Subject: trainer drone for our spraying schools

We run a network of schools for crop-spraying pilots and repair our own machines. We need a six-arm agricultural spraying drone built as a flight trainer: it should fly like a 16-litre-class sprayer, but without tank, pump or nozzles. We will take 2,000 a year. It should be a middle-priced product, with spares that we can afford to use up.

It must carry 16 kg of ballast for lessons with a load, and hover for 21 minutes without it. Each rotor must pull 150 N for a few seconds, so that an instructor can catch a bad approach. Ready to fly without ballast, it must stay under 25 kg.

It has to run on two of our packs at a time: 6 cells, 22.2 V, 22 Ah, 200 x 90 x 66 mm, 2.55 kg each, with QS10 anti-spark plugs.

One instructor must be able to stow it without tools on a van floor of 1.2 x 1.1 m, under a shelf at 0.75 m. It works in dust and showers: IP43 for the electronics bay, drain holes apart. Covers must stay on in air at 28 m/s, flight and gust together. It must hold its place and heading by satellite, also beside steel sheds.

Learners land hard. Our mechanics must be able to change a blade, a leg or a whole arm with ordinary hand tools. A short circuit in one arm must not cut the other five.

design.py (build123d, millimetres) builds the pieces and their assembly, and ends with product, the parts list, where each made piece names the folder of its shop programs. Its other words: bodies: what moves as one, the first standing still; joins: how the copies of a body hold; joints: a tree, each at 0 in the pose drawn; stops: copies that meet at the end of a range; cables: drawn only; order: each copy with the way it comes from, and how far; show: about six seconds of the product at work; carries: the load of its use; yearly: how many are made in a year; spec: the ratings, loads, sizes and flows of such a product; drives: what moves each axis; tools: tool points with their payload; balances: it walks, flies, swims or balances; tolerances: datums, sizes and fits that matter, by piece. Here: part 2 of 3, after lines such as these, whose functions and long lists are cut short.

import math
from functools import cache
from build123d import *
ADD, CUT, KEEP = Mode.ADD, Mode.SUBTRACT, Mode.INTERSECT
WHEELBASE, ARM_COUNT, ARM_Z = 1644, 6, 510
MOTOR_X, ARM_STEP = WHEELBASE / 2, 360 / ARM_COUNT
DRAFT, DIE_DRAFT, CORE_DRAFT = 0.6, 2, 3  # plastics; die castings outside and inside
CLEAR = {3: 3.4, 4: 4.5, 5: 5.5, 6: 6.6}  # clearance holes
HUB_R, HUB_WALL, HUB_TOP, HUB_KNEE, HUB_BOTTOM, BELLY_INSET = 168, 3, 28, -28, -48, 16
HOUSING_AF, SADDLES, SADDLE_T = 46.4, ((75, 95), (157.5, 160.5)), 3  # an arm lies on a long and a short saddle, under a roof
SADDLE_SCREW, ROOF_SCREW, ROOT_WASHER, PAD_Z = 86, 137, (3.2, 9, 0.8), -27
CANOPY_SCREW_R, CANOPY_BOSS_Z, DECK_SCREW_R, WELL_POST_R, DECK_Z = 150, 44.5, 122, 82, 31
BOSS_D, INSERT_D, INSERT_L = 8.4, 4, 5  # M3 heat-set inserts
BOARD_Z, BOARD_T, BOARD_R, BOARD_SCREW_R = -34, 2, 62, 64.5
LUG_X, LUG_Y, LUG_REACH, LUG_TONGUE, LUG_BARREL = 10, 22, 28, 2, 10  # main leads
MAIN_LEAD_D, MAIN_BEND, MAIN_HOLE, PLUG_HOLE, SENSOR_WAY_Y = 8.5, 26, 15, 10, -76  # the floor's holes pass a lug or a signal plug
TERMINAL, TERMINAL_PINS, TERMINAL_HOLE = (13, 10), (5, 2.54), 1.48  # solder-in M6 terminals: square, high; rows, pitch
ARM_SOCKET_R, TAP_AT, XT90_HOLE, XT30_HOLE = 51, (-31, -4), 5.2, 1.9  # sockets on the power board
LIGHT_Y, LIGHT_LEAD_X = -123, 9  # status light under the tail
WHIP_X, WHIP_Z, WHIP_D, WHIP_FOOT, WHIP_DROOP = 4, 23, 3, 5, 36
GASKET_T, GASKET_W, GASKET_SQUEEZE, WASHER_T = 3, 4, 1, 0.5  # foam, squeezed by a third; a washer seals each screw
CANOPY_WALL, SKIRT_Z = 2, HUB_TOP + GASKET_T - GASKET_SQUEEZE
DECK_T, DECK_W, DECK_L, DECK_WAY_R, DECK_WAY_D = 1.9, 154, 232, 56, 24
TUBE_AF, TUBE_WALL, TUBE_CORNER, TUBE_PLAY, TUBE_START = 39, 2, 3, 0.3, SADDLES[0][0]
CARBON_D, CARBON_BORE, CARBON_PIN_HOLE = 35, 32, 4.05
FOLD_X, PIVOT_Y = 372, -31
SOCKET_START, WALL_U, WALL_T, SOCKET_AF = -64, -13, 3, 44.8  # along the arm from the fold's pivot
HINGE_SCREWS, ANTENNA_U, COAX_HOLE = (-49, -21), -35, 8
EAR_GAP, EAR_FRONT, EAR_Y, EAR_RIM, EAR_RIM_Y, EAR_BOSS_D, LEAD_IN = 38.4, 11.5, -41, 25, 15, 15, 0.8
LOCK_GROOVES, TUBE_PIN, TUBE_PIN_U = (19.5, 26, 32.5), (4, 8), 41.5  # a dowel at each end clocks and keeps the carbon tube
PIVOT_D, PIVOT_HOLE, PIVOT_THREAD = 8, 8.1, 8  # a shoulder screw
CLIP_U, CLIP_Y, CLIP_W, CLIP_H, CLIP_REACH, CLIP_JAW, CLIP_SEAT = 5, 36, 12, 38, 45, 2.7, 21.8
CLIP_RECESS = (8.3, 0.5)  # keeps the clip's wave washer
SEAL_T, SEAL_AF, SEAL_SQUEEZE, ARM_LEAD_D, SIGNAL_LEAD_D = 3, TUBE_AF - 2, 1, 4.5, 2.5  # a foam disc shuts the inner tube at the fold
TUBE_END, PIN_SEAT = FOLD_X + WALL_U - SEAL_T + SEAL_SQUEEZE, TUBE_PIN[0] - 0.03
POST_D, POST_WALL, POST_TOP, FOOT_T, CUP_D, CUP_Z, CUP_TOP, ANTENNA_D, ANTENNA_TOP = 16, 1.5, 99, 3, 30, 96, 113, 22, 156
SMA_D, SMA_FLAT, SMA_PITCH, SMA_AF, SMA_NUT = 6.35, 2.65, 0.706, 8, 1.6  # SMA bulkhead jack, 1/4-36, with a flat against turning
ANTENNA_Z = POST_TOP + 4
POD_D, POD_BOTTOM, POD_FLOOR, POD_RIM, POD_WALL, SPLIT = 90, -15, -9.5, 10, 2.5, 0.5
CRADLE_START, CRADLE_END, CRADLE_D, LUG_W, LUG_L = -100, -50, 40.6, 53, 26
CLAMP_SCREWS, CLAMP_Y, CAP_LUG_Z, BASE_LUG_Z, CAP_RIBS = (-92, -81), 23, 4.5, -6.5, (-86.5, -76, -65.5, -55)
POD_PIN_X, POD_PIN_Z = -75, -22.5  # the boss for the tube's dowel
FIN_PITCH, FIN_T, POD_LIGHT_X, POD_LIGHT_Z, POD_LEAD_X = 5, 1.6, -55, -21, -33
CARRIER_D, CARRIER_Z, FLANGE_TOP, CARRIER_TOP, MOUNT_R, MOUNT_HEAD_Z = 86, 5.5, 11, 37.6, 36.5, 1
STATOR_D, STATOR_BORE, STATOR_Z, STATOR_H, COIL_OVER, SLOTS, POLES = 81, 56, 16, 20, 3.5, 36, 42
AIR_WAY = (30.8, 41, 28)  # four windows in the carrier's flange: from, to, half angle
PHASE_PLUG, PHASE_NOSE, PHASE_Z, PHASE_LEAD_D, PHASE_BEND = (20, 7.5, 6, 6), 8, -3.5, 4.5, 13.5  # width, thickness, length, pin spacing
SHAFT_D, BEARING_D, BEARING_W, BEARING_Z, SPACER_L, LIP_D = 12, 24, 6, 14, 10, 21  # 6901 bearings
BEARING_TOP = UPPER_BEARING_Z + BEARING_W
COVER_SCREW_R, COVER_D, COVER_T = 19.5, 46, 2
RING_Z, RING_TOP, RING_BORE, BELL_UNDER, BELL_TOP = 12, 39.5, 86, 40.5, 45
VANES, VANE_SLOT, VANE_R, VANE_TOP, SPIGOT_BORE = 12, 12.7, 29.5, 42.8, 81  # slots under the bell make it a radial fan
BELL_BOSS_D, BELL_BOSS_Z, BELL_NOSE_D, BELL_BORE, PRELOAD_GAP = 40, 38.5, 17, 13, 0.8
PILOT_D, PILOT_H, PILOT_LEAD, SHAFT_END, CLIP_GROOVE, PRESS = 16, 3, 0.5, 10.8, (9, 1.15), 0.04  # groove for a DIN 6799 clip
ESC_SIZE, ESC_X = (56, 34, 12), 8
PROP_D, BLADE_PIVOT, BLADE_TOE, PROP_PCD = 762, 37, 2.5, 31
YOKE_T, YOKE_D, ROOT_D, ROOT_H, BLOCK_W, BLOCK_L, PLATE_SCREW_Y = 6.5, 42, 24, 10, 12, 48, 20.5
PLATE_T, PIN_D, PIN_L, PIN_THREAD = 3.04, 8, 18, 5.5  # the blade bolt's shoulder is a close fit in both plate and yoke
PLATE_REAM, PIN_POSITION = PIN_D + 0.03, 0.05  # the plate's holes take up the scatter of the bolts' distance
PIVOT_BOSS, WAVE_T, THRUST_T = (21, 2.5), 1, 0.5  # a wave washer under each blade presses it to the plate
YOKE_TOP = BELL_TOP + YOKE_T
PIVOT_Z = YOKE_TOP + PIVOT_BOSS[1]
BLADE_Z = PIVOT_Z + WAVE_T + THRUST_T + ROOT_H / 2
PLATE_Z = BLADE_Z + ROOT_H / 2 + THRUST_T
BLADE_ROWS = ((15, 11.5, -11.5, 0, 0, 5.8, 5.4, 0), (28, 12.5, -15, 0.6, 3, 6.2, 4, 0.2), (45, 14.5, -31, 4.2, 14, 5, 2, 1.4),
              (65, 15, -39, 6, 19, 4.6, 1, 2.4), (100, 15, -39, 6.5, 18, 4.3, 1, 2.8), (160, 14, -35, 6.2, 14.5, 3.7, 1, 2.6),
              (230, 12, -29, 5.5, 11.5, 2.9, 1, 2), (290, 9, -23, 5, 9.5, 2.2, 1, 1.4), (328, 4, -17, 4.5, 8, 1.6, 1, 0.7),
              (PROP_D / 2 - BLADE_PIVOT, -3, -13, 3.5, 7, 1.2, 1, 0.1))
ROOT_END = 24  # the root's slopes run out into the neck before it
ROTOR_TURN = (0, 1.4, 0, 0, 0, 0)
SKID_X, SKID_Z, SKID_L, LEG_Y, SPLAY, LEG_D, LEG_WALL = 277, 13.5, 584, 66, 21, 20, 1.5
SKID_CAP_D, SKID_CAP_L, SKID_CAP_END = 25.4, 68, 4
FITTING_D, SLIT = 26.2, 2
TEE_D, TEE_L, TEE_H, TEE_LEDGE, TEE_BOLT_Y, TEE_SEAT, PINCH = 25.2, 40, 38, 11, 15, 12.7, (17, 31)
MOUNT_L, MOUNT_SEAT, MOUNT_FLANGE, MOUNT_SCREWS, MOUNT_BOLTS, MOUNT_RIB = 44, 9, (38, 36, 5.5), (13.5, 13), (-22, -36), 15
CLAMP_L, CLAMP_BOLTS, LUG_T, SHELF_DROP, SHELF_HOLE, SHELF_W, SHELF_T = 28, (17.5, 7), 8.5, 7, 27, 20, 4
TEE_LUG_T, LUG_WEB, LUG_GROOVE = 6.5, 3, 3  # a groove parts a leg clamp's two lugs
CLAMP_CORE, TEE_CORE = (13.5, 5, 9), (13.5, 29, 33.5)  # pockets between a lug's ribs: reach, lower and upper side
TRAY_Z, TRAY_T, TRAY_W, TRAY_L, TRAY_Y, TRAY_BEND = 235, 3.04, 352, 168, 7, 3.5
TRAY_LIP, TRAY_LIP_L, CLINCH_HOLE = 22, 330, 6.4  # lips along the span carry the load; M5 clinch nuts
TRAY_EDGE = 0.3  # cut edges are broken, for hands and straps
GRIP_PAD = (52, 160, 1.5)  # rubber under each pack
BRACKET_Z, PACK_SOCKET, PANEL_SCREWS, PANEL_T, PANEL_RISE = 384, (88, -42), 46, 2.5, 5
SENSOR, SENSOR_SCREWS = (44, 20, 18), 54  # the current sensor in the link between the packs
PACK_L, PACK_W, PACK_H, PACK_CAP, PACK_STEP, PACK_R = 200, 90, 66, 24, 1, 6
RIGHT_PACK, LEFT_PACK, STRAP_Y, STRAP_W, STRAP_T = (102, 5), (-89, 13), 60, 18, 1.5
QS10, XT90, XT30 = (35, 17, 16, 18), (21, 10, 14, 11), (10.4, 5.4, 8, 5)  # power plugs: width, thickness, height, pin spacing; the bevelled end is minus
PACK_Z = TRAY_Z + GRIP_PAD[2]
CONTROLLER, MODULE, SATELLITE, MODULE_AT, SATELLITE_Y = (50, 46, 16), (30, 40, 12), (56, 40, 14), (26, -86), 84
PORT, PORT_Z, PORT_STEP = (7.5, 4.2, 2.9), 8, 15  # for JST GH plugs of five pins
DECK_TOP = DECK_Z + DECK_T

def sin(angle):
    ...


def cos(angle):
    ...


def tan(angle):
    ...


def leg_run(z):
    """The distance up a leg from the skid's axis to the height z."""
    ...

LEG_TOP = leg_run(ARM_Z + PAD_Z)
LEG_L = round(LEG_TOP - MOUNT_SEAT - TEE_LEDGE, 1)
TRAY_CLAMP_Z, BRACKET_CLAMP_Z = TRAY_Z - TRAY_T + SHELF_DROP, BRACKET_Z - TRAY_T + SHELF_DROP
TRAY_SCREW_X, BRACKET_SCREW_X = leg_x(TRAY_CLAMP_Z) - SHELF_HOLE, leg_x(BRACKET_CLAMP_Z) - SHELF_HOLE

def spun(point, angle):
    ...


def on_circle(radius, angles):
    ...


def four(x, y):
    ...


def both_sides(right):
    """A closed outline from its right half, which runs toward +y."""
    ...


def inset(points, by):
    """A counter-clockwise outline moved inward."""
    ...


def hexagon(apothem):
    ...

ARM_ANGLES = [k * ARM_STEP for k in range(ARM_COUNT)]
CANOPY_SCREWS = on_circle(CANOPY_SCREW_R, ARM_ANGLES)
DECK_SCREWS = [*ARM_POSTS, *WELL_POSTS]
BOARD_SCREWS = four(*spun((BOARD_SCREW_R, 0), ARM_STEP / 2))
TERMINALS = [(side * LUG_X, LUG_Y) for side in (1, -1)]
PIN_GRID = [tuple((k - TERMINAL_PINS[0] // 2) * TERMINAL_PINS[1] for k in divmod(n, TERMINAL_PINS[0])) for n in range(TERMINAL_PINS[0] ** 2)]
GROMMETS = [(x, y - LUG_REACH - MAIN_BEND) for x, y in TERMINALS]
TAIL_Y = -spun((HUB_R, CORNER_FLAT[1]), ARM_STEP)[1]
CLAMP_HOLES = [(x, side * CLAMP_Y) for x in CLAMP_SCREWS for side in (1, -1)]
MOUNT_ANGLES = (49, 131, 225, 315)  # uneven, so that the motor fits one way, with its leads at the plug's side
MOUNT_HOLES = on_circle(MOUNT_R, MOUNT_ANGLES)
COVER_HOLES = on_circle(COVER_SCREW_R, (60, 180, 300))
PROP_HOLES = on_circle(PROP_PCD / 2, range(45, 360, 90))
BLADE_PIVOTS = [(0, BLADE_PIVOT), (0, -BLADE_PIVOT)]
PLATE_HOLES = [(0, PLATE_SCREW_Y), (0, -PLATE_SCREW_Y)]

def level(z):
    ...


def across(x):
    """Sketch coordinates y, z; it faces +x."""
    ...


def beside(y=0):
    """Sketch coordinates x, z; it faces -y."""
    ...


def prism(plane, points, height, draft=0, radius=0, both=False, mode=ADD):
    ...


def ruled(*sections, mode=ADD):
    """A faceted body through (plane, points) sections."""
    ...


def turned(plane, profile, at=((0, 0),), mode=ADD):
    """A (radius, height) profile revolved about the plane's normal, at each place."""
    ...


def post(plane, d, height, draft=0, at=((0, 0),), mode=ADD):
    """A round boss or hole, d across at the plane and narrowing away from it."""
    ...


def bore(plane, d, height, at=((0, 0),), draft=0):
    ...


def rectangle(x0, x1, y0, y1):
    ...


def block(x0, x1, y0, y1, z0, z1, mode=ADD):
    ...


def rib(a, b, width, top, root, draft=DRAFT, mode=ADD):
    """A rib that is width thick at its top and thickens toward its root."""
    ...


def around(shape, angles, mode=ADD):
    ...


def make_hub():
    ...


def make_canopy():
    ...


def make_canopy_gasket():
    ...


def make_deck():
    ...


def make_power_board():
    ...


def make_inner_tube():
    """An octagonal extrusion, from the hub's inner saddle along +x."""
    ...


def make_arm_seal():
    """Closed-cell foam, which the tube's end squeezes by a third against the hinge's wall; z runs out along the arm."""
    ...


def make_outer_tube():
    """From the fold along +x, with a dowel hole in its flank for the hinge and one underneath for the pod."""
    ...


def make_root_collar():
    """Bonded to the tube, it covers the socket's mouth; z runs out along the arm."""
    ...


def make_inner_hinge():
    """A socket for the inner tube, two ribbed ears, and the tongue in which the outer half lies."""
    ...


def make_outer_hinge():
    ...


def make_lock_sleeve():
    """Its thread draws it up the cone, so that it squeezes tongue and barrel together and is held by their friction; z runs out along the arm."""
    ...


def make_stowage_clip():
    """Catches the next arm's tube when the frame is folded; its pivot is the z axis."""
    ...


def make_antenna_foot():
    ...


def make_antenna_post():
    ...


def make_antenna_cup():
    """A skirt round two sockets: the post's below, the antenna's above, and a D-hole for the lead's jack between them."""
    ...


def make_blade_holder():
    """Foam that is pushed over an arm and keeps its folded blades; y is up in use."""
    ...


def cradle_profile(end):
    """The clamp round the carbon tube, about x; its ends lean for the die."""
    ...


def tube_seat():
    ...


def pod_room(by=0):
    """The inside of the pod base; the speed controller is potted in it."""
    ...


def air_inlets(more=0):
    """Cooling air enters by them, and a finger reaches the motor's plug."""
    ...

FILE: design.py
def pod_casting(stock=0):
    """stock: left on the bosses that carry the motor."""
    r, under = POD_D / 2, POD_FLOOR - POD_WALL
    with BuildPart() as fins:
        bore_r = r - POD_WALL - 0.5
        turned(level(0), [(0, POD_BOTTOM), (bore_r, POD_BOTTOM), (bore_r - 0.3, under), (0, under)])
        for k in range(-3, 4):
            reach = -POD_LEAD_X - 6 if k == 0 else 36 - abs(k) * 5
            rib((-reach, k * FIN_PITCH), (36 - abs(k) * 5, k * FIN_PITCH), FIN_T, POD_BOTTOM, under, 5, CUT)
    with BuildPart() as boss:  # for a motor screw; it runs out into the wall
        post(level(under), 13.6, CARRIER_Z + stock - under, CORE_DRAFT, [(MOUNT_R, 0)])
        ruled(*[(level(z), rectangle(MOUNT_R, r - 1.9, -half, half)) for z, half in ((under, 6.6), (CARRIER_Z + stock, 5.7))])
    with BuildPart() as fence:  # locates the speed controller
        seat = [(ESC_X + x, y) for x, y in four(ESC_SIZE[0] / 2 + 0.3, ESC_SIZE[1] / 2 + 0.3)]
        prism(level(POD_FLOOR), inset(seat, -2), 1.5, 8, 5)
        prism(level(POD_FLOOR + 1.5), inset(seat, -0.2), -1.5, 8, 3, mode=CUT)
    with BuildPart() as base:
        turned(across(0), cradle_profile(CRADLE_END + 5))
        block(CRADLE_START - 1, 0, -30, 30, -SPLIT, 30, CUT)
        prism(level(-SPLIT), rectangle(CRADLE_START + 1, CRADLE_START + LUG_L, -LUG_W / 2, LUG_W / 2), BASE_LUG_Z + SPLIT, CORE_DRAFT, 3)
        prism(level(-SPLIT), rectangle(CRADLE_END + 1.5, -36, -16, 16), under + SPLIT, CORE_DRAFT)
        prism(level(-CARBON_D / 2), rectangle(POD_LIGHT_X - 7, POD_LIGHT_X + 7, -7, 7), POD_LIGHT_Z + CARBON_D / 2, 5)
        post(level(-CARBON_D / 2), 10, POD_PIN_Z + CARBON_D / 2, 5, [(POD_PIN_X, 0)])
        turned(level(0), [(0, POD_BOTTOM), (r - 1.4, POD_BOTTOM), (r - 0.5, POD_BOTTOM + 1), (r, -SPLIT), (r - 0.35, POD_RIM), (0, POD_RIM)])
        turned(level(0), pod_room(), mode=CUT)
        add(fins.part, mode=CUT)
        add(fence.part)
        add(air_inlets(), mode=CUT)
        around(boss.part, MOUNT_ANGLES)
        bore(level(POD_BOTTOM), 9.6, MOUNT_HEAD_Z - POD_BOTTOM, MOUNT_HOLES, CORE_DRAFT)
        add(tube_seat(), mode=CUT)
        prism(across(CRADLE_END - 1), both_sides([(8.5, -5), (9.4, POD_RIM + 1)]), 13, mode=CUT)  # the way for the leads
    return base.part


def make_pod_base():
    with BuildPart() as base:
        add(pod_casting())
        bore(level(CARRIER_Z), CARRIER_D + 0.1, POD_RIM - CARRIER_Z)
        bore(level(MOUNT_HEAD_Z), CLEAR[4], CARRIER_Z - MOUNT_HEAD_Z, MOUNT_HOLES)
        bore(level(-SPLIT), 3, BASE_LUG_Z + SPLIT, CLAMP_HOLES)
        bore(level(POD_FLOOR), 3, -POD_WALL, [(POD_LEAD_X, 0)])
        bore(level(0), PIN_SEAT, POD_PIN_Z, [(POD_PIN_X, 0)])
    return base.part


def make_clamp_cap():
    r = CRADLE_D / 2
    with BuildPart() as cap:
        turned(across(0), cradle_profile(CRADLE_END + 2.6))
        for x in CAP_RIBS:
            turned(across(x), [(r - 1, -2.4), (r + 0.8, -1), (r + 0.8, 1), (r - 1, 2.4)])
        block(CRADLE_START - 1, 0, -30, 30, -30, SPLIT, CUT)
        for side in (1, -1):  # a web runs out from each lug along the flank
            web = [(CRADLE_START + LUG_L - 3, r - 2), (CRADLE_END - 1, r - 2), (CRADLE_END - 1, r + 0.6), (CRADLE_START + LUG_L - 3, LUG_W / 2 - 0.6)]
            prism(level(SPLIT), [(x, side * y) for x, y in web][::side], 2.5, CORE_DRAFT)
        prism(level(SPLIT), rectangle(CRADLE_START + 1, CRADLE_START + LUG_L, -LUG_W / 2, LUG_W / 2), CAP_LUG_Z - SPLIT, CORE_DRAFT, 3)
        add(tube_seat(), mode=CUT)
        prism(across(CRADLE_END - 1), both_sides([(9.4, 0), (8.5, 7)]), 6, mode=CUT)
        bore(level(SPLIT), CLEAR[3] + 0.4, CAP_LUG_Z - SPLIT, CLAMP_HOLES, CORE_DRAFT)
    return cap.part


def carrier_hollow(stock=0):
    """Under the carrier's roof: the room round the bearing tower, less three spokes with bosses."""
    roof, foot, tower = CARRIER_TOP - 2.5, BEARING_Z - stock, BEARING_D / 2 + 2.4
    wide = lambda z: STATOR_BORE / 2 - 2.3 - (z - CARRIER_Z) * tan(DIE_DRAFT)
    with BuildPart() as hollow:
        turned(level(0), [(0, CARRIER_Z - 1), (wide(CARRIER_Z - 1), CARRIER_Z - 1), (wide(roof - 1), roof - 1), (wide(roof) - 1, roof), (tower + 1.7, roof),
                          (tower + 0.72, roof - 1), (tower, foot), (0, foot)])
        for x, y in COVER_HOLES:
            rib((x * 0.7, y * 0.7), (x * 1.4, y * 1.4), 1.8, BEARING_Z + 2, roof, DIE_DRAFT, CUT)
        turned(level(0), [(0, foot), (2.7, foot), (3.4, roof), (0, roof)], COVER_HOLES, CUT)
    return hollow.part


def air_ways(stock=0):
    """Windows under the windings; the phase leads and their plug pass through one of them."""
    inner, outer, half = AIR_WAY
    with BuildPart() as window:
        with BuildSketch(level(FLANGE_TOP + 1)) as sector:
            Circle(outer + 0.1)
            Circle(inner - 0.1, mode=CUT)
            Polygon((0, 0), *on_circle(2 * outer, (-half, half)), align=None, mode=KEEP)
            fillet(sector.vertices(), 2)
        extrude(amount=FLANGE_TOP + 1 - CARRIER_Z + stock, dir=(0, 0, -1), taper=DIE_DRAFT)
    with BuildPart() as ways:
        around(window.part, range(0, 360, 90))
    return ways.part


def make_stator_carrier():
    seat, shoulder, rim = STATOR_BORE / 2 - 0.025, STATOR_BORE / 2 + 1.5, CARRIER_D / 2
    with BuildPart() as carrier:
        turned(level(0), [(0, CARRIER_Z), (rim - 0.5, CARRIER_Z), (rim, CARRIER_Z + 0.5), (rim, FLANGE_TOP), (shoulder, FLANGE_TOP), (shoulder, STATOR_Z), (seat, STATOR_Z),
                          (seat, CARRIER_TOP - 0.8), (seat - 0.8, CARRIER_TOP), (0, CARRIER_TOP)])
        add(carrier_hollow(), mode=CUT)
        turned(level(0), [(0, BEARING_Z), (BEARING_D / 2 + 0.4, BEARING_Z), (BEARING_D / 2, BEARING_Z + 0.4), (BEARING_D / 2, BEARING_TOP), (LIP_D / 2, BEARING_TOP),
                          (LIP_D / 2, CARRIER_TOP), (0, CARRIER_TOP)], mode=CUT)
        bore(level(CARRIER_Z), 4, FLANGE_TOP - CARRIER_Z, MOUNT_HOLES)
        add(air_ways(), mode=CUT)
        bore(level(BEARING_Z), 3, 8, COVER_HOLES)
        bore(level(BEARING_Z), 2.5, 10, COVER_HOLES)
    return carrier.part


def make_bearing_spacer():  # between the outer rings
    with BuildPart() as spacer:
        post(level(0), BEARING_D - 0.1, SPACER_L)
        bore(level(0), LIP_D, SPACER_L)
    return spacer.part


def make_bearing_cover():  # holds the bearings in and hides the shaft's clip
    inner, deep = LIP_D / 2, BEARING_Z - SHAFT_END + 1.2
    with BuildPart() as cover:
        turned(level(0), [(inner, 0), (COVER_D / 2, 0), (COVER_D / 2 - 0.1, -COVER_T), (inner + 1.8, -COVER_T), (inner + 1.6, -deep - 1.6), (0, -deep - 1.6),
                          (0, -deep), (inner - 0.2, -deep)])
        bore(level(0), CLEAR[3], -COVER_T, COVER_HOLES)
    return cover.part


BELL_NOSE_Z = BEARING_TOP + PRELOAD_GAP
# The bell's spigot for the magnet ring, and its ledge
BELL_PROFILE = [(RING_BORE / 2 - 0.43, BELL_NOSE_Z), (RING_BORE / 2 - 0.03, BELL_NOSE_Z + 0.4), (RING_BORE / 2 - 0.03, RING_TOP), (POD_D / 2, RING_TOP)]
BELL_RECESSES = ((BELL_NOSE_D, BELL_BOSS_Z), (BELL_BOSS_D, BELL_UNDER))  # from this diameter out to the spigot, up to this height
BELL_EDGE = 1.2


def make_rotor_bell():
    """Its vanes draw air up through the pod and the windings and throw it out over the magnet ring. With ring and shaft on,
    it is balanced to G6.3 by putty inside the spigot"""
    with BuildPart() as bell:
        turned(level(0), [(BELL_BORE / 2, BELL_NOSE_Z), *BELL_PROFILE, (POD_D / 2, BELL_TOP - BELL_EDGE), (POD_D / 2 - BELL_EDGE, BELL_TOP),
                          (BELL_BORE / 2 + 0.4, BELL_TOP), (BELL_BORE / 2, BELL_TOP - 0.4)])
        for d, top in BELL_RECESSES:
            turned(level(0), rectangle(d / 2, SPIGOT_BORE / 2, BELL_NOSE_Z, top), mode=CUT)
        with BuildSketch(level(BELL_NOSE_Z)):
            with PolarLocations(VANE_R + POD_D / 8, VANES):
                SlotCenterToCenter(POD_D / 4, VANE_SLOT)
        extrude(amount=VANE_TOP - BELL_NOSE_Z, mode=CUT)
        bore(level(BELL_BOSS_Z), 4, BELL_TOP - BELL_BOSS_Z, PROP_HOLES)
    return bell.part


# The shaft from its lower end: journal, press seat in the bell, and a head that takes the thrust and centres the propeller
SHAFT_PROFILE = [(SHAFT_D / 2 - 0.5, SHAFT_END), (SHAFT_D / 2, SHAFT_END + 0.5), (SHAFT_D / 2, BELL_NOSE_Z), ((BELL_BORE + PRESS) / 2 - 0.3, BELL_NOSE_Z),
                 ((BELL_BORE + PRESS) / 2, BELL_NOSE_Z + 0.8), ((BELL_BORE + PRESS) / 2, BELL_TOP), (PILOT_D / 2 - 0.025, BELL_TOP),
                 (PILOT_D / 2 - 0.025, BELL_TOP + PILOT_H - PILOT_LEAD), (PILOT_D / 2 - 0.025 - PILOT_LEAD, BELL_TOP + PILOT_H)]


def make_motor_shaft():
    d, wide = CLIP_GROOVE
    with BuildPart() as shaft:
        turned(level(0), [(0, SHAFT_END), *SHAFT_PROFILE, (0, BELL_TOP + PILOT_H)])
        turned(level(BEARING_Z), rectangle(d / 2, SHAFT_D, -wide, 0), mode=CUT)
    return shaft.part


# ---- Propellers
def yoke_casting(stock=0):
    """stock: left on the face that lies on the bell."""
    high = PLATE_Z - YOKE_TOP
    with BuildPart() as yoke:
        with BuildSketch(level(BELL_TOP - stock)):
            SlotCenterToCenter(2 * BLADE_PIVOT, ROOT_D + 2 * stock * tan(DIE_DRAFT), rotation=90)
            Circle(YOKE_D / 2 + stock * tan(DIE_DRAFT))
        extrude(amount=YOKE_T + stock, taper=DIE_DRAFT)
        post(level(YOKE_TOP), *PIVOT_BOSS, DIE_DRAFT, BLADE_PIVOTS)
        prism(level(YOKE_TOP), four(BLOCK_W / 2 + 0.4, BLOCK_L / 2 + 0.4), high, DIE_DRAFT, 1.5)  # its corners stop the blades
        prism(level(PLATE_Z), four(BLOCK_W / 2 - 1.8, PLATE_SCREW_Y - 2.8), -high, CORE_DRAFT, 1.5, mode=CUT)
    return yoke.part


def make_propeller_yoke():
    shoulder = PLATE_Z + PLATE_T - PIN_L
    with BuildPart() as yoke:
        add(yoke_casting())
        bore(level(BELL_TOP), PILOT_D, PILOT_H + 0.5)
        bore(level(BELL_TOP), PILOT_D + 2 * PILOT_LEAD, PILOT_LEAD, draft=45)
        bore(level(BELL_TOP), CLEAR[4], YOKE_T, PROP_HOLES)
        bore(level(BELL_TOP), 6, PIVOT_Z - BELL_TOP, BLADE_PIVOTS)
        bore(level(shoulder), PIN_D, YOKE_T, BLADE_PIVOTS)
        bore(level(PLATE_Z), 3, -7.5, PLATE_HOLES)
        bore(level(PLATE_Z), 2.5, -9.5, PLATE_HOLES)
    return yoke.part


def make_propeller_plate():
    """Waisted, so that a key reaches the yoke's screws."""
    with BuildPart() as plate:
        with BuildSketch() as shape:
            Rectangle(BLOCK_W + 2, 2 * BLADE_PIVOT)
            with Locations(*BLADE_PIVOTS):
                Circle(ROOT_D / 2)
            fillet([v for v in shape.vertices() if abs(abs(v.X) - BLOCK_W / 2 - 1) < 0.01], 10)
            with Locations(*BLADE_PIVOTS):
                Circle(PLATE_REAM / 2, mode=CUT)
            with Locations(*PLATE_HOLES):
                Circle(CLEAR[3] / 2, mode=CUT)
        extrude(amount=PLATE_T)
    return plate.part


def blade_rows():
    """The blade's rows at close stations, on curves that pass through BLADE_ROWS and never overshoot them."""
    rates = [[(v - u) / (b[0] - a[0]) for u, v in zip(a, b)] for a, b in zip(BLADE_ROWS, BLADE_ROWS[1:])]
    slopes = [rates[0], *([2 * p * q / (p + q) if p * q > 0 else 0 for p, q in zip(a, b)] for a, b in zip(rates, rates[1:])), rates[-1]]
    rows = []
    for a, b, p, q in zip(BLADE_ROWS, BLADE_ROWS[1:], slopes, slopes[1:]):
        span = b[0] - a[0]
        steps = min(max(round(span / 7), 1), 4)
        for t in (k / steps for k in range(steps)):
            rows.append([(1 + 2 * t) * (1 - t) ** 2 * u + t * (1 - t) ** 2 * span * du + t * t * (3 - 2 * t) * v + t * t * (t - 1) * span * dv for u, v, du, dv in zip(a, b, p, q)])
    return [*rows, BLADE_ROWS[-1]]


def aerofoil(row, along, side):
    """A point of a section: along runs from 0 at the leading edge to 1; side is 1 above, -1 below, 0 on the camber line."""
    station, lead, trail, height, pitch, thick, edge, camber = row
    swell = 2.6 * math.sqrt(along) * (1 - along) if 0 < along < 1 else 0
    middle = height - (lead - trail) * along * tan(pitch) + 4 * camber * along * (1 - along)
    return station, lead + (trail - lead) * along, middle + side * (edge + (thick - edge) * swell) / 2


def make_blade_ccw():
    """It reaches along +x from its pivot and leads toward +y. Blades are paired by their moment about the pivot, within 0.1 %."""
    r, half, neck = ROOT_D / 2, ROOT_H / 2, ROOT_END
    chord = (0, 0.06, 0.18, 0.35, 0.55, 0.78, 1)
    with BuildPart() as blade:
        with BuildSketch():
            Circle(r)
            with Locations((neck / 2, 0)):
                Rectangle(neck, ROOT_D)
        extrude(amount=half, both=True, taper=1)
        for side in (1, -1):
            prism(beside(), [(r - 2, side * half), (neck, side * 2), (neck, side * half)], r, both=True, mode=CUT)
            with BuildPart(mode=CUT):  # the root is cored out round a bush
                post(level(side * half), ROOT_D - 4.4, side * (2.2 - half), 2)
                prism(level(side * half), rectangle(0, neck, 2.1 - r, r - 2.1), side * (3 - half), 2)
                post(level(0), PIN_D + 6, side * half, 2, mode=CUT)
        bore(level(-half), PIN_D + 0.2, ROOT_H)
        sections = []
        for row in blade_rows():
            with BuildSketch(across(row[0]), mode=Mode.PRIVATE) as section:
                with BuildLine():
                    upper, lower = ([aerofoil(row, along, side)[1:] for along in chord] for side in (1, -1))
                    Spline(*upper)
                    Line(upper[-1], lower[-1])
                    Spline(*reversed(lower))
                    Line(lower[0], upper[0])
                make_face()
            sections.append(section.sketch)
        loft(sections)
    return blade.part


def make_blade_cw():
    with BuildPart() as blade:
        add(make_blade_ccw())
        mirror(about=Plane.XZ, mode=Mode.REPLACE)
    return blade.part


# ---- Landing gear; z runs up the leg and x points outward
def upright(drop=0):
    """A level plane of the product, seen from a fitting on a leg."""
    return Plane(Rot(0, SPLAY, 0)).offset(-drop)


def mount_casting():
    length, width, thick = MOUNT_FLANGE
    r, tall = FITTING_D / 2, MOUNT_L + 12
    with BuildPart() as mount:
        prism(level(12), four(length / 2 * cos(SPLAY) + 0.4, width / 2 + 0.4), -30, DIE_DRAFT, 3)
        prism(upright(thick), four(60, 60), -40, mode=CUT)
        post(level(12), FITTING_D + 2.2, -tall, 1.5)
        ruled((level(-MOUNT_L), four(MOUNT_RIB - 0.2, 3.8)), (level(0), four(MOUNT_RIB + 0.6, 4.6)))
        prism(upright(), four(60, 60), 40, mode=CUT)
        block(MOUNT_RIB - 0.3, r + 10, -6, 6, -MOUNT_L, MOUNT_BOLTS[0] + 6, CUT)  # the bolts' seat
        turned(level(0), [(0, -MOUNT_L), (LEG_D / 2 - 0.2, -MOUNT_L), (LEG_D / 2 - 1, -MOUNT_SEAT - 0.5), (LEG_D / 2 - 2, -MOUNT_SEAT - 0.5), (LEG_D / 2 - 2.5, 10), (0, 10)], mode=CUT)
    return mount.part


def make_leg_mount():
    with BuildPart() as mount:
        add(mount_casting())
        turned(level(0), [(0, -MOUNT_L), (LEG_D / 2 + 0.6, -MOUNT_L), (LEG_D / 2 + 0.1, 0.5 - MOUNT_L), (LEG_D / 2 + 0.1, -MOUNT_SEAT), (0, -MOUNT_SEAT)], mode=CUT)
        bore(upright(), 4, -MOUNT_FLANGE[2], four(*MOUNT_SCREWS))
        bore(across(0), CLEAR[4], 20, [(0, z) for z in MOUNT_BOLTS])
        bore(across(0), 4, -20, [(0, z) for z in MOUNT_BOLTS])
    return mount.part


def make_leg():
    with BuildPart() as leg:
        post(level(0), LEG_D, LEG_L)
        bore(level(0), LEG_D - 2 * LEG_WALL, LEG_L)
        bore(across(-LEG_D), 4.2, 2 * LEG_D, [(0, LEG_L + MOUNT_SEAT + z) for z in MOUNT_BOLTS])
    return leg.part


SKID_HOLES = [y + dy for y in (-LEG_Y, LEG_Y) for dy in (-TEE_BOLT_Y, TEE_BOLT_Y)]


def make_skid():
    with BuildPart() as skid:
        post(beside(SKID_L / 2), LEG_D, SKID_L)
        bore(beside(SKID_L / 2), LEG_D - 2 * LEG_WALL, SKID_L)
        bore(across(-LEG_D), CLEAR[3], 2 * LEG_D, [(y, 0) for y in SKID_HOLES])
    return skid.part


def tee_bores():
    """The leg's socket with its slit, and one half of the skid's bore."""
    with BuildPart() as leg_way:
        turned(level(0), [(0, 0), (LEG_D / 2 - 1.2, 0), (LEG_D / 2 - 1.2, TEE_LEDGE), (LEG_D / 2, TEE_LEDGE), (LEG_D / 2, TEE_H - 0.6), (LEG_D / 2 + 0.6, TEE_H), (0, TEE_H)])
        block(-SLIT / 2, SLIT / 2, -PINCH[0] - 8, 0, TEE_D / 2 + 3.5, TEE_H)
    with BuildPart() as skid_way:
        turned(beside(), [(0, 0), (LEG_D / 2 + 0.1, 0), (LEG_D / 2 + 0.1, TEE_L / 2 - 0.5), (LEG_D / 2 + 0.6, TEE_L / 2), (0, TEE_L / 2)])
    return leg_way.part, skid_way.part


def pinch_lugs(d, lug, thick, flat, cores):
    """The lugs of a slit collar d across, toward +x. Head and nut sit beyond x = flat; from there ribs rise into the collar."""
    seat = SLIT / 2 + thick
    with BuildPart() as lugs:
        prism(beside(), rectangle(2, *lug), d / 2, CORE_DRAFT, 2, both=True)
        for side in (1, -1):
            prism(level(0), [(0, side * d / 2), (flat, side * seat), (d, side * seat), (d, side * d)], 2 * d, both=True, mode=CUT)
            for core in cores:
                prism(beside(side * d / 2), rectangle(0, *core), side * (d / 2 - SLIT / 2 - LUG_WEB), DRAFT, 1.5, mode=CUT)
    return lugs.part


def make_tee():
    leg_way, skid_way = tee_bores()
    neck = TEE_D - 0.3
    lugs = pinch_lugs(neck, (PINCH[0] + 4.5, PINCH[1] - 5, TEE_H - 1), TEE_LUG_T, PINCH[0] - 4, [TEE_CORE])
    with BuildPart() as tee:
        post(beside(TEE_L / 2), TEE_D, TEE_L)
        post(level(0), neck, TEE_H)
        add(Rot(0, 0, -90) * lugs)
        for side in (1, -1):
            post(across(0), 8, side * TEE_SEAT, 1, [(TEE_BOLT_Y, 0), (-TEE_BOLT_Y, 0)])
        add(leg_way, mode=CUT)
        around(skid_way, (0, 180), CUT)
        bore(across(-20), CLEAR[3], 40, [(TEE_BOLT_Y, 0), (-TEE_BOLT_Y, 0), (-PINCH[0], PINCH[1])])
    return tee.part


def skid_cap_bore():
    return [(0, SKID_CAP_END), (LEG_D / 2 - 0.2, SKID_CAP_END), (LEG_D / 2 - 0.2, SKID_CAP_L - 1), (LEG_D / 2 + 0.5, SKID_CAP_L), (0, SKID_CAP_L)]


def make_skid_cap():
    """Closed at z = 0; its ribs stand on the ground."""
    r = SKID_CAP_D / 2
    ribs = [p for z in (9, 16, 23, 54, 61) for p in ((r, z - 2), (SKID_Z, z - 1), (SKID_Z, z + 1), (r, z + 2))]
    with BuildPart() as cap:
        turned(level(0), [(0, 0), (r - 4, 0.6), (r - 1, 2), (r, 4), *ribs, (r, SKID_CAP_L - 1.5), (r - 1, SKID_CAP_L), (0, SKID_CAP_L)])
        turned(level(0), skid_cap_bore(), mode=CUT)
    return cap.part


def clamp_bore():
    with BuildPart() as way:
        half = CLAMP_L / 2
        turned(level(0), [(0, -half), (LEG_D / 2 + 0.5, -half), (LEG_D / 2, 0.5 - half), (LEG_D / 2, half - 0.5), (LEG_D / 2 + 0.5, half), (0, half)])
        block(0, 30, -SLIT / 2, SLIT / 2, -half, half)
    return way.part


def make_leg_clamp():
    """A slit collar with a level shelf on the inner side, for the tray or the plug bracket."""
    x, z = CLAMP_BOLTS
    reach, half = SHELF_HOLE + 9, SHELF_W / 2
    end, low, high = CLAMP_CORE
    cores = [(end, low, high), (end, -high, -low), (x + 8, -LUG_GROOVE / 2, LUG_GROOVE / 2)]
    lugs = pinch_lugs(FITTING_D, (x + 5, 1 - CLAMP_L / 2, CLAMP_L / 2 - 1), LUG_T, x - 4.5, cores)
    with BuildPart() as clamp:
        post(level(-CLAMP_L / 2), FITTING_D, CLAMP_L)
        add(lugs)
        prism(upright(SHELF_DROP), rectangle(-reach, -2, -half, half), -SHELF_T)
        under = -SHELF_DROP - SHELF_T + 0.5
        for y in (half, 2 - half):
            prism(beside(y), [spun(p, -SPLAY) for p in ((-reach + 2, under), (-5, under - 5.5), (-5, under))], 2)
        add(clamp_bore(), mode=CUT)
        bore(beside(10), CLEAR[4], 20, [(x, z), (x, -z)])
        bore(upright(SHELF_DROP), CLEAR[5], -SHELF_T, [(-SHELF_HOLE, 0)])
    return clamp.part


STRAP_SLOTS = [(x + side * (width / 2 - PACK_STEP + 1.5), y + along) for (x, y), width in ((RIGHT_PACK, PACK_W), (LEFT_PACK, PACK_H))
               for side in (1, -1) for along in (STRAP_Y, -STRAP_Y)]


def tray_blank(tab):
    """The tray in the flat, with a tab of that length at the front and at the back."""
    with BuildSketch() as blank:
        with Locations((0, TRAY_Y)):
            RectangleRounded(TRAY_W, TRAY_L, 6)
            Rectangle(TRAY_LIP_L, TRAY_L + 2 * tab)
            with GridLocations(1, 24, 1, 6):
                SlotOverall(76, 9, mode=CUT)
        with Locations(*STRAP_SLOTS):
            RectangleRounded(3.4, STRAP_W + 4, 1, mode=CUT)
        with Locations(*four(TRAY_SCREW_X, LEG_Y)):
            Circle(CLINCH_HOLE / 2, mode=CUT)
    return blank.sketch

def make_tray():
    """A shallow channel from one pair of legs to the other."""
    start, outer = TRAY_L / 2 + 1, TRAY_BEND + TRAY_T
    with BuildPart() as lip:
        with BuildSketch(across(0)):
            with Locations((start, -TRAY_BEND)):
                Circle(outer)
                Circle(TRAY_BEND, mode=CUT)
                Rectangle(outer, outer, align=Align.MIN, mode=KEEP)
            Polygon(*rectangle(start + TRAY_BEND, start + outer, TRAY_T - TRAY_LIP, -TRAY_BEND), align=None)
        extrude(amount=TRAY_LIP_L / 2, both=True)
    with BuildPart() as tray:
        extrude(tray_blank(start - TRAY_L / 2), TRAY_T)
        with Locations((0, TRAY_Y)):
            around(lip.part, (0, 180))
        skins = [face for face in tray.faces() if face.area > TRAY_LIP_L * (TRAY_T + 1)]
        rims = [edge for face in skins for edge in face.edges()]
        chamfer([edge for edge in rims if rims.count(edge) == 1 and not edge.is_closed], TRAY_EDGE)  # the clinch nuts' holes stay sharp
    return tray.part


def make_grip_pad():
    width, length, thick = GRIP_PAD
    with BuildPart() as pad:
        prism(level(0), four(width / 2, length / 2), thick, radius=6)
    return pad.part


PANEL_HOLES = [*[(side * PACK_SOCKET[0] + dx, PACK_SOCKET[1]) for side in (1, -1) for dx in (-PANEL_SCREWS / 2, PANEL_SCREWS / 2)],
               *[(side * SENSOR_SCREWS / 2, -LEG_Y) for side in (1, -1)]]


def make_plug_bracket():
    """Spans the two tail legs and carries a socket for each pack, and the current sensor between them."""
    x, y = PACK_SOCKET
    end, ear = BRACKET_SCREW_X + 11, x - PANEL_SCREWS / 2 - 8
    with BuildPart() as bracket:
        prism(level(0), both_sides([(end, -LEG_Y - 10), (end, y + 14), (ear, y + 14), (ear - 16, -LEG_Y + 10)]), TRAY_T, radius=3)
        for side in (1, -1):
            prism(level(0), [(side * x + dx, y + dy) for dx, dy in four(QS10[0] / 2 + 0.4, QS10[1] / 2 + 0.4)], TRAY_T, radius=0.5, mode=CUT)
        bore(level(0), CLINCH_HOLE, TRAY_T, [(side * BRACKET_SCREW_X, -LEG_Y) for side in (1, -1)])
        bore(level(0), 3, TRAY_T, PANEL_HOLES)
    return bracket.part


# ---- Bought parts
SOCKET_HEADS = {3: (5.5, 3, 2.5), 4: (7, 4, 3)}  # ISO 4762: across, high, key
BUTTON_HEADS = {3: (5.7, 1.65, 2), 4: (7.6, 2.2, 2.5), 5: (9.5, 2.75, 3), 6: (10.5, 3.3, 4)}  # ISO 7380
NUTS = {3: (5.5, 2.4, 4), 4: (7, 3.2, 5), 5: (8, 4.7, 6.2), 6: (10, 5.2, 7)}  # ISO 10511: across flats, hexagon, whole height


def shank(d, length):
    return [(0, -length), (d * 0.38, -length), (d / 2, d * 0.12 - length), (d / 2, 0)]


@cache
def socket_screw(d, length):
    head, high, key = SOCKET_HEADS[d]
    with BuildPart() as screw:
        turned(level(0), [*shank(d, length), (head / 2, 0), (head / 2, high * 0.9), (head * 0.45, high), (0, high)])
        prism(level(high), hexagon(key / 2), -high * 0.55, mode=CUT)
    return screw.part


@cache
def button_screw(d, length):
    head, high, key = BUTTON_HEADS[d]
    with BuildPart() as screw:
        turned(level(0), [*shank(d, length), (head / 2, 0), (head / 2, high * 0.15), (head * 0.45, high * 0.42), (key * 0.62, high), (0, high)])
        prism(level(high), hexagon(key / 2), -high * 0.6, mode=CUT)
    return screw.part


def make_tapping_screw():
    with BuildPart() as screw:
        turned(level(0), [(0, -9.5), (0.3, -9.5), (1.45, -7.2), (1.45, 0), (2.75, 0), (2.75, 1.4), (1.8, 2.4), (0, 2.4)])
        for angle in (0, 90):
            prism(level(2.4), [spun(p, angle) for p in four(1.4, 0.3)], -1.2, mode=CUT)
    return screw.part


def shoulder_screw(length, thread):
    """Low head, 8 shoulder with a chamfer, M6."""
    r = PIN_D / 2 - 0.01
    with BuildPart() as bolt:
        turned(level(0), [*shank(6, length + thread)[:3], (3, -length), (r - 0.2, -length), (r, 0.4 - length), (r, 0), (6.5, 0), (6.5, 2.4), (5.9, 3), (0, 3)])
        prism(level(3), hexagon(2), -2.5, mode=CUT)
    return bolt.part


def make_dowel():
    d, length = TUBE_PIN
    with BuildPart() as pin:
        post(level(0), d, length)
        chamfer(pin.edges().filter_by(GeomType.CIRCLE), 0.4)
    return pin.part


def make_clinch_nut():
    with BuildPart() as part:
        post(level(0), 8.7, 2)
        post(level(0), CLINCH_HOLE, -0.9)
        bore(level(2), 5, -2.9)
    return part.part


@cache
def nut(d):
    flats, body, high = NUTS[d]
    with BuildPart() as part:
        prism(level(0), on_circle(flats / 2 / cos(30), range(0, 360, 60)), body)
        if high > body:
            turned(level(body), [(0, 0), (flats * 0.47, 0), (flats * 0.4, high - body), (0, high - body)])
        bore(level(0), d, high)
    return part.part


def ring(inside, outside, high):
    with BuildPart() as part:
        turned(level(0), rectangle(inside / 2, outside / 2, 0, high))
    return part.part


def make_insert():
    with BuildPart() as insert:
        turned(level(0), rectangle(1.5, INSERT_D / 2, -INSERT_L, 0))
    return insert.part


def make_shaft_clip():
    groove = CLIP_GROOVE[0]
    with BuildPart() as clip:
        turned(level(0), rectangle(groove / 2, 9.25, 0, 1.1))
        block(0, 10, -3.8, 3.8, 0, 1.1, CUT)
    return clip.part


def make_outer_ring():
    with BuildPart() as bearing:
        turned(level(0), [(8, 0.3), (10.2, 0.3), (10.2, 0), (BEARING_D / 2, 0), (BEARING_D / 2, BEARING_W), (10.2, BEARING_W), (10.2, BEARING_W - 0.3), (8, BEARING_W - 0.3)])
    return bearing.part


def make_stator():
    r, yoke = STATOR_D / 2, STATOR_BORE / 2 + 2.5
    with BuildPart() as tooth:
        block(yoke - 0.5, r - 1, -1, 1, STATOR_Z, STATOR_Z + STATOR_H)
        block(r - 1.3, r - 0.1, -2.8, 2.8, STATOR_Z, STATOR_Z + STATOR_H)
        low, high = STATOR_Z - COIL_OVER, STATOR_Z + STATOR_H + COIL_OVER
        prism(across(yoke + 0.3), both_sides([(1.2, low), (2.5, low + 2), (2.5, high - 2), (1.2, high)]), r - yoke - 1.8)
    with BuildPart() as stator:
        turned(level(STATOR_Z), rectangle(STATOR_BORE / 2, yoke, 0, STATOR_H))
        with PolarLocations(0, SLOTS):
            add(tooth.part)
    return stator.part


def make_magnet_ring():
    with BuildPart() as rotor:
        turned(level(0), rectangle(RING_BORE / 2, POD_D / 2, RING_Z, RING_TOP))
        with BuildSketch(level(STATOR_Z)):  # magnets
            with PolarLocations((STATOR_D + RING_BORE) / 4 + 0.5, POLES):
                Rectangle((RING_BORE - STATOR_D) / 2, 5)
        extrude(amount=STATOR_H)
    return rotor.part


def case(size, radius=3):
    """A closed electronic unit that stands on z = 0."""
    with BuildPart() as unit:
        prism(level(0), four(size[0] / 2, size[1] / 2), size[2], radius=radius)
        chamfer(unit.edges().group_by(Axis.Z)[-1], 0.8)
    return unit.part


# The flight controller's ports, each facing out along z: motors 1 to 6, power module, radio, satellite receiver, status light, current sensor
PORTS = [Rot(0, 0, angle) * Pos(CONTROLLER[angle // 90 % 2] / 2, along * PORT_STEP, PORT_Z) * Plane.YZ.location
         for angle, along in ((0, 0), (90, -1), (90, 1), (180, 0), (270, -1), (270, 1), (180, 1), (0, -1), (90, 0), (270, 0), (0, 1))]


def keyed(width, thick):
    """The outline of a plug that fits one way round."""
    x, y, cut = width / 2, thick / 2, thick * 0.3
    return [(-x, -y), (x - cut, -y), (x, cut - y), (x, y - cut), (x - cut, y), (-x, y)]


def make_flight_controller():
    with BuildPart() as unit:
        add(case(CONTROLLER))
        for port in PORTS:
            prism(Plane(port), keyed(*PORT[:2]), -PORT[2], mode=CUT)
    return unit.part


def make_signal_plug():
    with BuildPart() as plug:
        prism(level(0), keyed(PORT[0] + PRESS, PORT[1] + PRESS), PORT[2], both=True)
    return plug.part


def make_satellite_receiver():
    with BuildPart() as unit:
        add(case(SATELLITE))
        post(across(-SATELLITE[0] / 2 - 8), 3.6, SATELLITE[0] + 16, at=[(0, PORT_Z)])  # MMCX sockets with the leads' plugs, which pass the antenna feet's bushes
    return unit.part


def power_socket(size, hole=None):
    """It stands on z = 0 and opens upward: on pins for holes in a board, or on a flange for a panel."""
    width, thick, high, pins = size
    with BuildPart() as socket:
        prism(level(0), keyed(width, thick), high)
        if hole:
            post(level(0), hole - 0.2, -BOARD_T - 1, at=[(pins / 2, 0), (-pins / 2, 0)])
        else:
            prism(level(PANEL_RISE), four(PANEL_SCREWS / 2 + 4, thick / 2 + 1), PANEL_T, radius=3)
            bore(level(PANEL_RISE), CLEAR[3], PANEL_T, [(PANEL_SCREWS / 2, 0), (-PANEL_SCREWS / 2, 0)])
        prism(level(high), keyed(width - 2, thick - 2), -high * 0.7, mode=CUT)
    return socket.part


def power_plug(size):
    """Its nose points down from z = 0."""
    width, thick, high, _ = size
    with BuildPart() as plug:
        prism(level(0), keyed(width, thick), high)
        prism(level(0), keyed(width - 2 + PRESS, thick - 2 + PRESS), -high * 0.7)
    return plug.part


def make_current_sensor():
    with BuildPart() as holder:
        add(case(SENSOR))
        prism(level(0), four(SENSOR_SCREWS / 2 + 4, 5), PANEL_T, radius=3)
        bore(level(0), CLEAR[3], PANEL_T, [(SENSOR_SCREWS / 2, 0), (-SENSOR_SCREWS / 2, 0)])
    return holder.part


def make_terminal():
    square, high = TERMINAL
    with BuildPart() as terminal:
        prism(level(0), four(square / 2, square / 2), high)
        post(level(0), TERMINAL_HOLE - 0.2, -BOARD_T - 1.5, at=PIN_GRID)
        bore(level(high), 6, 1 - high)
    return terminal.part


def make_lug():
    """Its tongue lies on z = 0, its barrel points toward -y."""
    with BuildPart() as lug:
        prism(level(0), rectangle(-6, 6, -14, 6.5), LUG_TONGUE, radius=3)
        post(beside(-10), LUG_BARREL, LUG_REACH - 10, at=[(0, LUG_BARREL / 2)])
        bore(level(0), CLEAR[6], LUG_TONGUE)
    return lug.part


PHASE_PORT = Pos(0, -ESC_SIZE[1] / 2, PHASE_Z) * Plane.XZ.location  # it faces out along z, toward an air inlet


def make_speed_controller():
    with BuildPart() as unit:
        with Locations((ESC_X, 0, POD_FLOOR)):
            add(case(ESC_SIZE))
        prism(Plane(PHASE_PORT), keyed(PHASE_PLUG[0] - 2, PHASE_PLUG[1] - 2), -PHASE_NOSE, mode=CUT)
    return unit.part


def make_phase_plug():
    width, thick, length, _ = PHASE_PLUG
    with BuildPart() as plug:
        prism(level(0), keyed(width, thick), length)
        prism(level(0), keyed(width - 2 + PRESS, thick - 2 + PRESS), -PHASE_NOSE)
    return plug.part


def make_grommet(hole, wall, inside):
    r = hole / 2
    with BuildPart() as grommet:
        turned(level(0), [(inside / 2, -1.5), (r + 2, -1.5), (r + 2, 0), (r, 0), (r, wall), (r + 0.8, wall), (r - 0.5, wall + 2), (inside / 2, wall + 2)])
    return grommet.part


def make_blanking_plug():
    with BuildPart() as plug:
        turned(level(0), [(0, -4), (COAX_HOLE / 2 - 0.3, -4), (COAX_HOLE / 2 + 0.1, -3), (COAX_HOLE / 2 + 0.1, 0), (6, 0), (5.4, 1.2), (0, 1.5)])
    return plug.part


def make_antenna():
    with BuildPart() as antenna:
        post(level(0), ANTENNA_D, ANTENNA_TOP - ANTENNA_Z)
        fillet(antenna.edges().sort_by(Axis.Z)[-1], 1.5)
        bore(level(0), SMA_AF + 3, SMA_NUT + 0.6)  # its SMA plug is sunk in its foot
        bore(level(0), SMA_D, 9)
    return antenna.part


def make_antenna_jack():
    """Its shoulder lies on z = 0, under the cup's floor."""
    with BuildPart() as jack:
        post(level(0), SMA_D, 10)
        block(SMA_FLAT, SMA_D, -SMA_D, SMA_D, 0, 10, CUT)
        prism(level(0), hexagon(SMA_AF / 2), -2)
        post(level(-2), 4, -8)
    return jack.part


def make_jack_nut():
    with BuildPart() as part:
        prism(level(0), hexagon(SMA_AF / 2), SMA_NUT)
        bore(level(0), SMA_D, SMA_NUT)
    return part.part


def make_whip_antenna():
    """Its foot snaps through the hub's wall: a flange outside, a barb inside."""
    r, inside = WHIP_D / 2, HUB_WALL + 0.1
    with BuildPart() as whip:
        turned(beside(), [(0, -WHIP_FOOT), (r - 0.3, -WHIP_FOOT), (r + 0.6, -inside), (r, -inside), (r, 0), (r + 1.5, 0), (r + 1.5, 1), (r, 1.4), (r, 4), (0, 4)])
        with Locations((0, -4, 0)):
            Sphere(2.2)
        post(Plane((0, -4, 0), z_dir=(0, -cos(WHIP_DROOP), -sin(WHIP_DROOP))), 2, 32)
    return whip.part


def make_pack():
    """It lies flat on z = 0; its leads leave the end toward -y."""
    with BuildPart() as pack:
        prism(beside(PACK_L / 2 - 1), rectangle(PACK_STEP - PACK_W / 2, PACK_W / 2 - PACK_STEP, PACK_STEP, PACK_H - PACK_STEP), PACK_L - 2, radius=PACK_R - PACK_STEP)
        for side in (1, -1):
            with BuildPart() as cap:
                prism(beside(side * PACK_L / 2), rectangle(-PACK_W / 2, PACK_W / 2, 0, PACK_H), side * PACK_CAP, radius=PACK_R)
                fillet(cap.edges().group_by(Axis.Y)[-1 if side > 0 else 0], 4)
        prism(beside(-PACK_L / 2), rectangle(-35, 35, 8, PACK_H - 8), -3, radius=18, mode=CUT)
        prism(beside(PACK_L / 2), rectangle(-26, 26, 12, PACK_H - 12), 2, radius=10, mode=CUT)
        prism(beside(PACK_L / 2), rectangle(-8, 8, PACK_H / 2 - 10, PACK_H / 2 + 10), 2, radius=2)  # charge gauge
    return pack.part


def make_strap(width, high):
    """A loop round a pack and the tray under it."""
    x, top = width / 2 - PACK_STEP, GRIP_PAD[2] + high - PACK_STEP
    with BuildPart() as strap:
        with BuildSketch(beside()):
            for grow, mode in ((STRAP_T, ADD), (0, CUT)):
                with BuildSketch(mode=mode) as loop:
                    Polygon(*rectangle(-x - grow, x + grow, -TRAY_T - grow, top + grow), align=None)
                    fillet(loop.vertices().group_by(Axis.Y)[-1], PACK_R - PACK_STEP + grow)
        extrude(amount=STRAP_W / 2, both=True)
        prism(level(top + STRAP_T), rectangle(-18, 4, -STRAP_W / 2 - 2, STRAP_W / 2 + 2), 2.5, radius=2)  # buckle
    return strap.part


def make_cable_tag():
    with BuildPart() as tag:
        post(level(0), 7, 11)
        block(3, 40, -0.3, 0.3, 0, 11)
        bore(level(0), 5.6, 11)
    return tag.part


# ---- Places
OUT, FLIP = Rot(0, 90, 0), Rot(180, 0, 0)  # z along +x; upside down
HUB = Pos(0, 0, ARM_Z)
ARMS = [Rot(0, 0, angle) * HUB for angle in ARM_ANGLES]
FOLDS = [arm * Pos(FOLD_X, 0, 0) for arm in ARMS]
PODS = [arm * Pos(MOTOR_X, 0, 0) for arm in ARMS]
ROTORS = [pod * Rot(0, 0, turn) for pod, turn in zip(PODS, ROTOR_TURN)]
BLADES = [[rotor * Pos(0, side * BLADE_PIVOT, BLADE_Z) * Rot(0, 0, 180 + side * BLADE_TOE) for side in (1, -1)] for rotor in ROTORS]
OPEN_ARM, ANTENNA_ARMS, PLAIN_ARMS = 1, (0, 3), (1, 2, 4, 5)
MASTS = [FOLDS[k] * Pos(ANTENNA_U, 0, 0) for k in ANTENNA_ARMS]
SKIDS = [Rot(0, 0, angle) * Pos(SKID_X, 0, SKID_Z) * Rot(0, -SPLAY, 0) for angle in (0, 180)]
LEGS = [skid * Pos(0, y, 0) for skid in SKIDS for y in (-LEG_Y, LEG_Y)]
MOUNTS = [leg * Pos(0, 0, LEG_TOP) for leg in LEGS]
CLAMPS = [*[leg * Pos(0, 0, leg_run(TRAY_CLAMP_Z)) for leg in LEGS], *[LEGS[k] * Pos(0, 0, leg_run(BRACKET_CLAMP_Z)) for k in (0, 3)]]
SHELVES = [clamp * upright(SHELF_DROP).location * Pos(-SHELF_HOLE, 0, 0) for clamp in CLAMPS]
TEE_BOLTS = [leg * Pos(0, y, 0) for leg in LEGS for y in (-TEE_BOLT_Y, TEE_BOLT_Y)]
PINCHES = [leg * Pos(0, -PINCH[0], PINCH[1]) for leg in LEGS]
CLAMP_LEGS = (0, 1, 2, 3, 0, 3)  # the screws of each clamp face away from the neighbouring leg
CLAMP_PINCHES = [clamp * Pos(CLAMP_BOLTS[0], 0, z) * Rot(-90 if k % 2 else 90, 0, 0) for clamp, k in zip(CLAMPS, CLAMP_LEGS) for z in (CLAMP_BOLTS[1], -CLAMP_BOLTS[1])]
ROOT_SEATS = [arm * seat for arm in ARMS for seat in (Pos(ROOF_SCREW, 0, HOUSING_AF / 2), Pos(SADDLE_SCREW, 0, -TUBE_AF / 2 - SADDLE_T) * FLIP)]
BOARD = HUB * Pos(0, 0, BOARD_Z)
ARM_SOCKETS = [arm * Pos(ARM_SOCKET_R, 0, BOARD_Z + BOARD_T) * Rot(0, 0, -90) for arm in ARMS]
TAP_SOCKET = BOARD * Pos(*TAP_AT, BOARD_T) * Rot(0, 0, 180)
LUGS = [BOARD * Pos(*p, BOARD_T + TERMINAL[1]) for p in TERMINALS]
SOCKET_TOP = BRACKET_Z + PANEL_T + PANEL_RISE
PACK_SOCKETS = [Pos(side * PACK_SOCKET[0], PACK_SOCKET[1], SOCKET_TOP) * Rot(0, 180, 0) for side in (1, -1)]
DECK = HUB * Pos(0, 0, DECK_TOP)
PACKS = [Pos(*RIGHT_PACK, PACK_Z), Pos(*LEFT_PACK, PACK_Z + PACK_W / 2) * Rot(0, 0, 180) * Rot(0, 90, 0) * Pos(0, 0, -PACK_H / 2)]
CHARGE_PLUG = Pos(101, -128, 123) * Rot(0, -14, 35)  # hangs on the right pack's second lead
CHARGE_TAG = Pos(89, -130, 174) * Rot(0, 0, 38)
BALANCE_PLUG = Pos(14, -122, TRAY_Z + 3) * Rot(0, 0, 20)
TAIL = HUB * Pos(0, TAIL_Y, 0)

if __name__ == "__main__":
    hub, canopy, gasket, deck, board = make_hub(), make_canopy(), make_canopy_gasket(), make_deck(), make_power_board()
    inner_tube, collar, inner_hinge, outer_hinge = make_inner_tube(), make_root_collar(), make_inner_hinge(), make_outer_hinge()
    sleeve, clip, holder, foot, mast, cup = make_lock_sleeve(), make_stowage_clip(), make_blade_holder(), make_antenna_foot(), make_antenna_post(), make_antenna_cup()
    base, cap, carrier, spacer, cover = make_pod_base(), make_clamp_cap(), make_stator_carrier(), make_bearing_spacer(), make_bearing_cover()
    bell, shaft, yoke, plate, ccw, cw = make_rotor_bell(), make_motor_shaft(), make_propeller_yoke(), make_propeller_plate(), make_blade_ccw(), make_blade_cw()
    mount, leg, skid, tee, skid_cap, clamp = make_leg_mount(), make_leg(), make_skid(), make_tee(), make_skid_cap(), make_leg_clamp()
    carbon, seal, dowel, pivot_bolt = make_outer_tube(), make_arm_seal(), make_dowel(), shoulder_screw(2 * EAR_RIM, PIVOT_THREAD)
    clinch, root_washer, terminal, jack, jack_nut = make_clinch_nut(), ring(*ROOT_WASHER), make_terminal(), make_antenna_jack(), make_jack_nut()
    stator, magnets, inner_ring, outer_ring = make_stator(), make_magnet_ring(), ring(SHAFT_D, 15.8, BEARING_W), make_outer_ring()
    shaft_clip, preload, thrust_washer, clip_washer = make_shaft_clip(), ring(12.2, 15.8, PRELOAD_GAP), ring(8.4, 20, THRUST_T), ring(4.3, 8, EAR_GAP - CLIP_H + CLIP_RECESS[1])
    blade_spring, sealing_washer, lug_washer, pad = ring(8.4, 15, WAVE_T), ring(3.2, 7, WASHER_T), ring(6.4, 12, WASHER_T), make_grip_pad()
    esc, pod_light, blade_bolt, insert, tapping = make_speed_controller(), case((14, 14, 6)), shoulder_screw(PIN_L, PIN_THREAD), make_insert(), make_tapping_screw()
    socket, plug, panel_socket, signal_plug = power_socket(XT90, XT90_HOLE), power_plug(XT90), power_socket(QS10), make_signal_plug()
    lug, blank, antenna, pack, pack_plug = make_lug(), make_blanking_plug(), make_antenna(), make_pack(), power_plug(QS10)
    grommet, deck_grommet, phase_plug = make_grommet(MAIN_HOLE, HUB_WALL, MAIN_LEAD_D), make_grommet(DECK_WAY_D, DECK_T, DECK_WAY_D - 4), make_phase_plug()
    flat_strap, tall_strap = make_strap(PACK_W, PACK_H), make_strap(PACK_H, PACK_W)
    flank, top = SOCKET_AF / 2 - 0.1, SOCKET_AF / 2
    assembly = Compound(children=[
        HUB * hub,  # Hub-1
        HUB * canopy,  # Canopy-1
        HUB * Pos(0, 0, HUB_TOP) * gasket,  # Canopy gasket-1
        *[HUB * Pos(*p, CANOPY_BOSS_Z + CANOPY_WALL) * sealing_washer for p in CANOPY_SCREWS],  # Sealing washer
        *[HUB * Pos(*p, CANOPY_BOSS_Z + CANOPY_WALL + WASHER_T) * socket_screw(3, 8) for p in CANOPY_SCREWS],  # Canopy screw
        *[HUB * Pos(*p, z) * insert for places, z in ((CANOPY_SCREWS, CANOPY_BOSS_Z), (DECK_SCREWS, DECK_Z)) for p in places],  # Insert
        HUB * Pos(0, 0, DECK_Z) * deck,  # Deck-1
        *[arm * Pos(DECK_WAY_R, 0, DECK_TOP) * FLIP * deck_grommet for arm in ARMS],  # Deck grommet
        *[DECK * Pos(*p) * socket_screw(3, 8) for p in DECK_SCREWS],  # Deck screw
        DECK * make_flight_controller(),  # Flight controller-1
        *[DECK * port * signal_plug for port in PORTS],  # Signal plug
        DECK * Pos(-MODULE_AT[0], MODULE_AT[1]) * case(MODULE),  # Power module-1
        DECK * Pos(*MODULE_AT) * case(MODULE),  # Radio receiver-1
        DECK * Pos(0, SATELLITE_Y) * make_satellite_receiver(),  # Satellite receiver-1
        HUB * Pos(0, LIGHT_Y, HUB_BOTTOM) * FLIP * case((32, 14, 6)),  # Status light-1
        TAIL * Pos(WHIP_X, 0, WHIP_Z) * make_whip_antenna(),  # Radio antenna-1
        BOARD * board,  # Power board-1
        *[BOARD * Pos(*p, BOARD_T) * tapping for p in BOARD_SCREWS],  # Board screw
        *[place * socket for place in ARM_SOCKETS],  # Arm socket
        *[place * Pos(0, 0, XT90[2]) * plug for place in ARM_SOCKETS],  # Arm plug
        TAP_SOCKET * power_socket(XT30, XT30_HOLE),  # Tap socket-1
        TAP_SOCKET * Pos(0, 0, XT30[2]) * power_plug(XT30),  # Tap plug-1
        *[place * Pos(0, 0, -TERMINAL[1]) * terminal for place in LUGS],  # Main terminal
        *[place * lug for place in LUGS],  # Main lug
        *[place * Pos(0, 0, LUG_TONGUE + WASHER_T) * button_screw(6, 10) for place in LUGS],  # Lug screw
        *[place * Pos(0, 0, LUG_TONGUE) * lug_washer for place in LUGS],  # Lug washer
        *[HUB * Pos(*p, HUB_BOTTOM) * grommet for p in GROMMETS],  # Grommet
        HUB * Pos(0, SENSOR_WAY_Y, HUB_BOTTOM) * make_grommet(PLUG_HOLE, HUB_WALL, SIGNAL_LEAD_D),  # Sensor grommet-1
        *[arm * inner_tube for arm in ARMS],  # Inner tube
        *[fold * Pos(WALL_U - SEAL_T, 0, 0) * OUT * seal for fold in FOLDS],  # Arm seal
        *[seat * root_washer for seat in ROOT_SEATS],  # Root washer
        *[seat * Pos(0, 0, ROOT_WASHER[2]) * socket_screw(3, 8) for seat in ROOT_SEATS],  # Root screw
        *[arm * Pos(HUB_R, 0, 0) * OUT * collar for arm in ARMS],  # Root collar
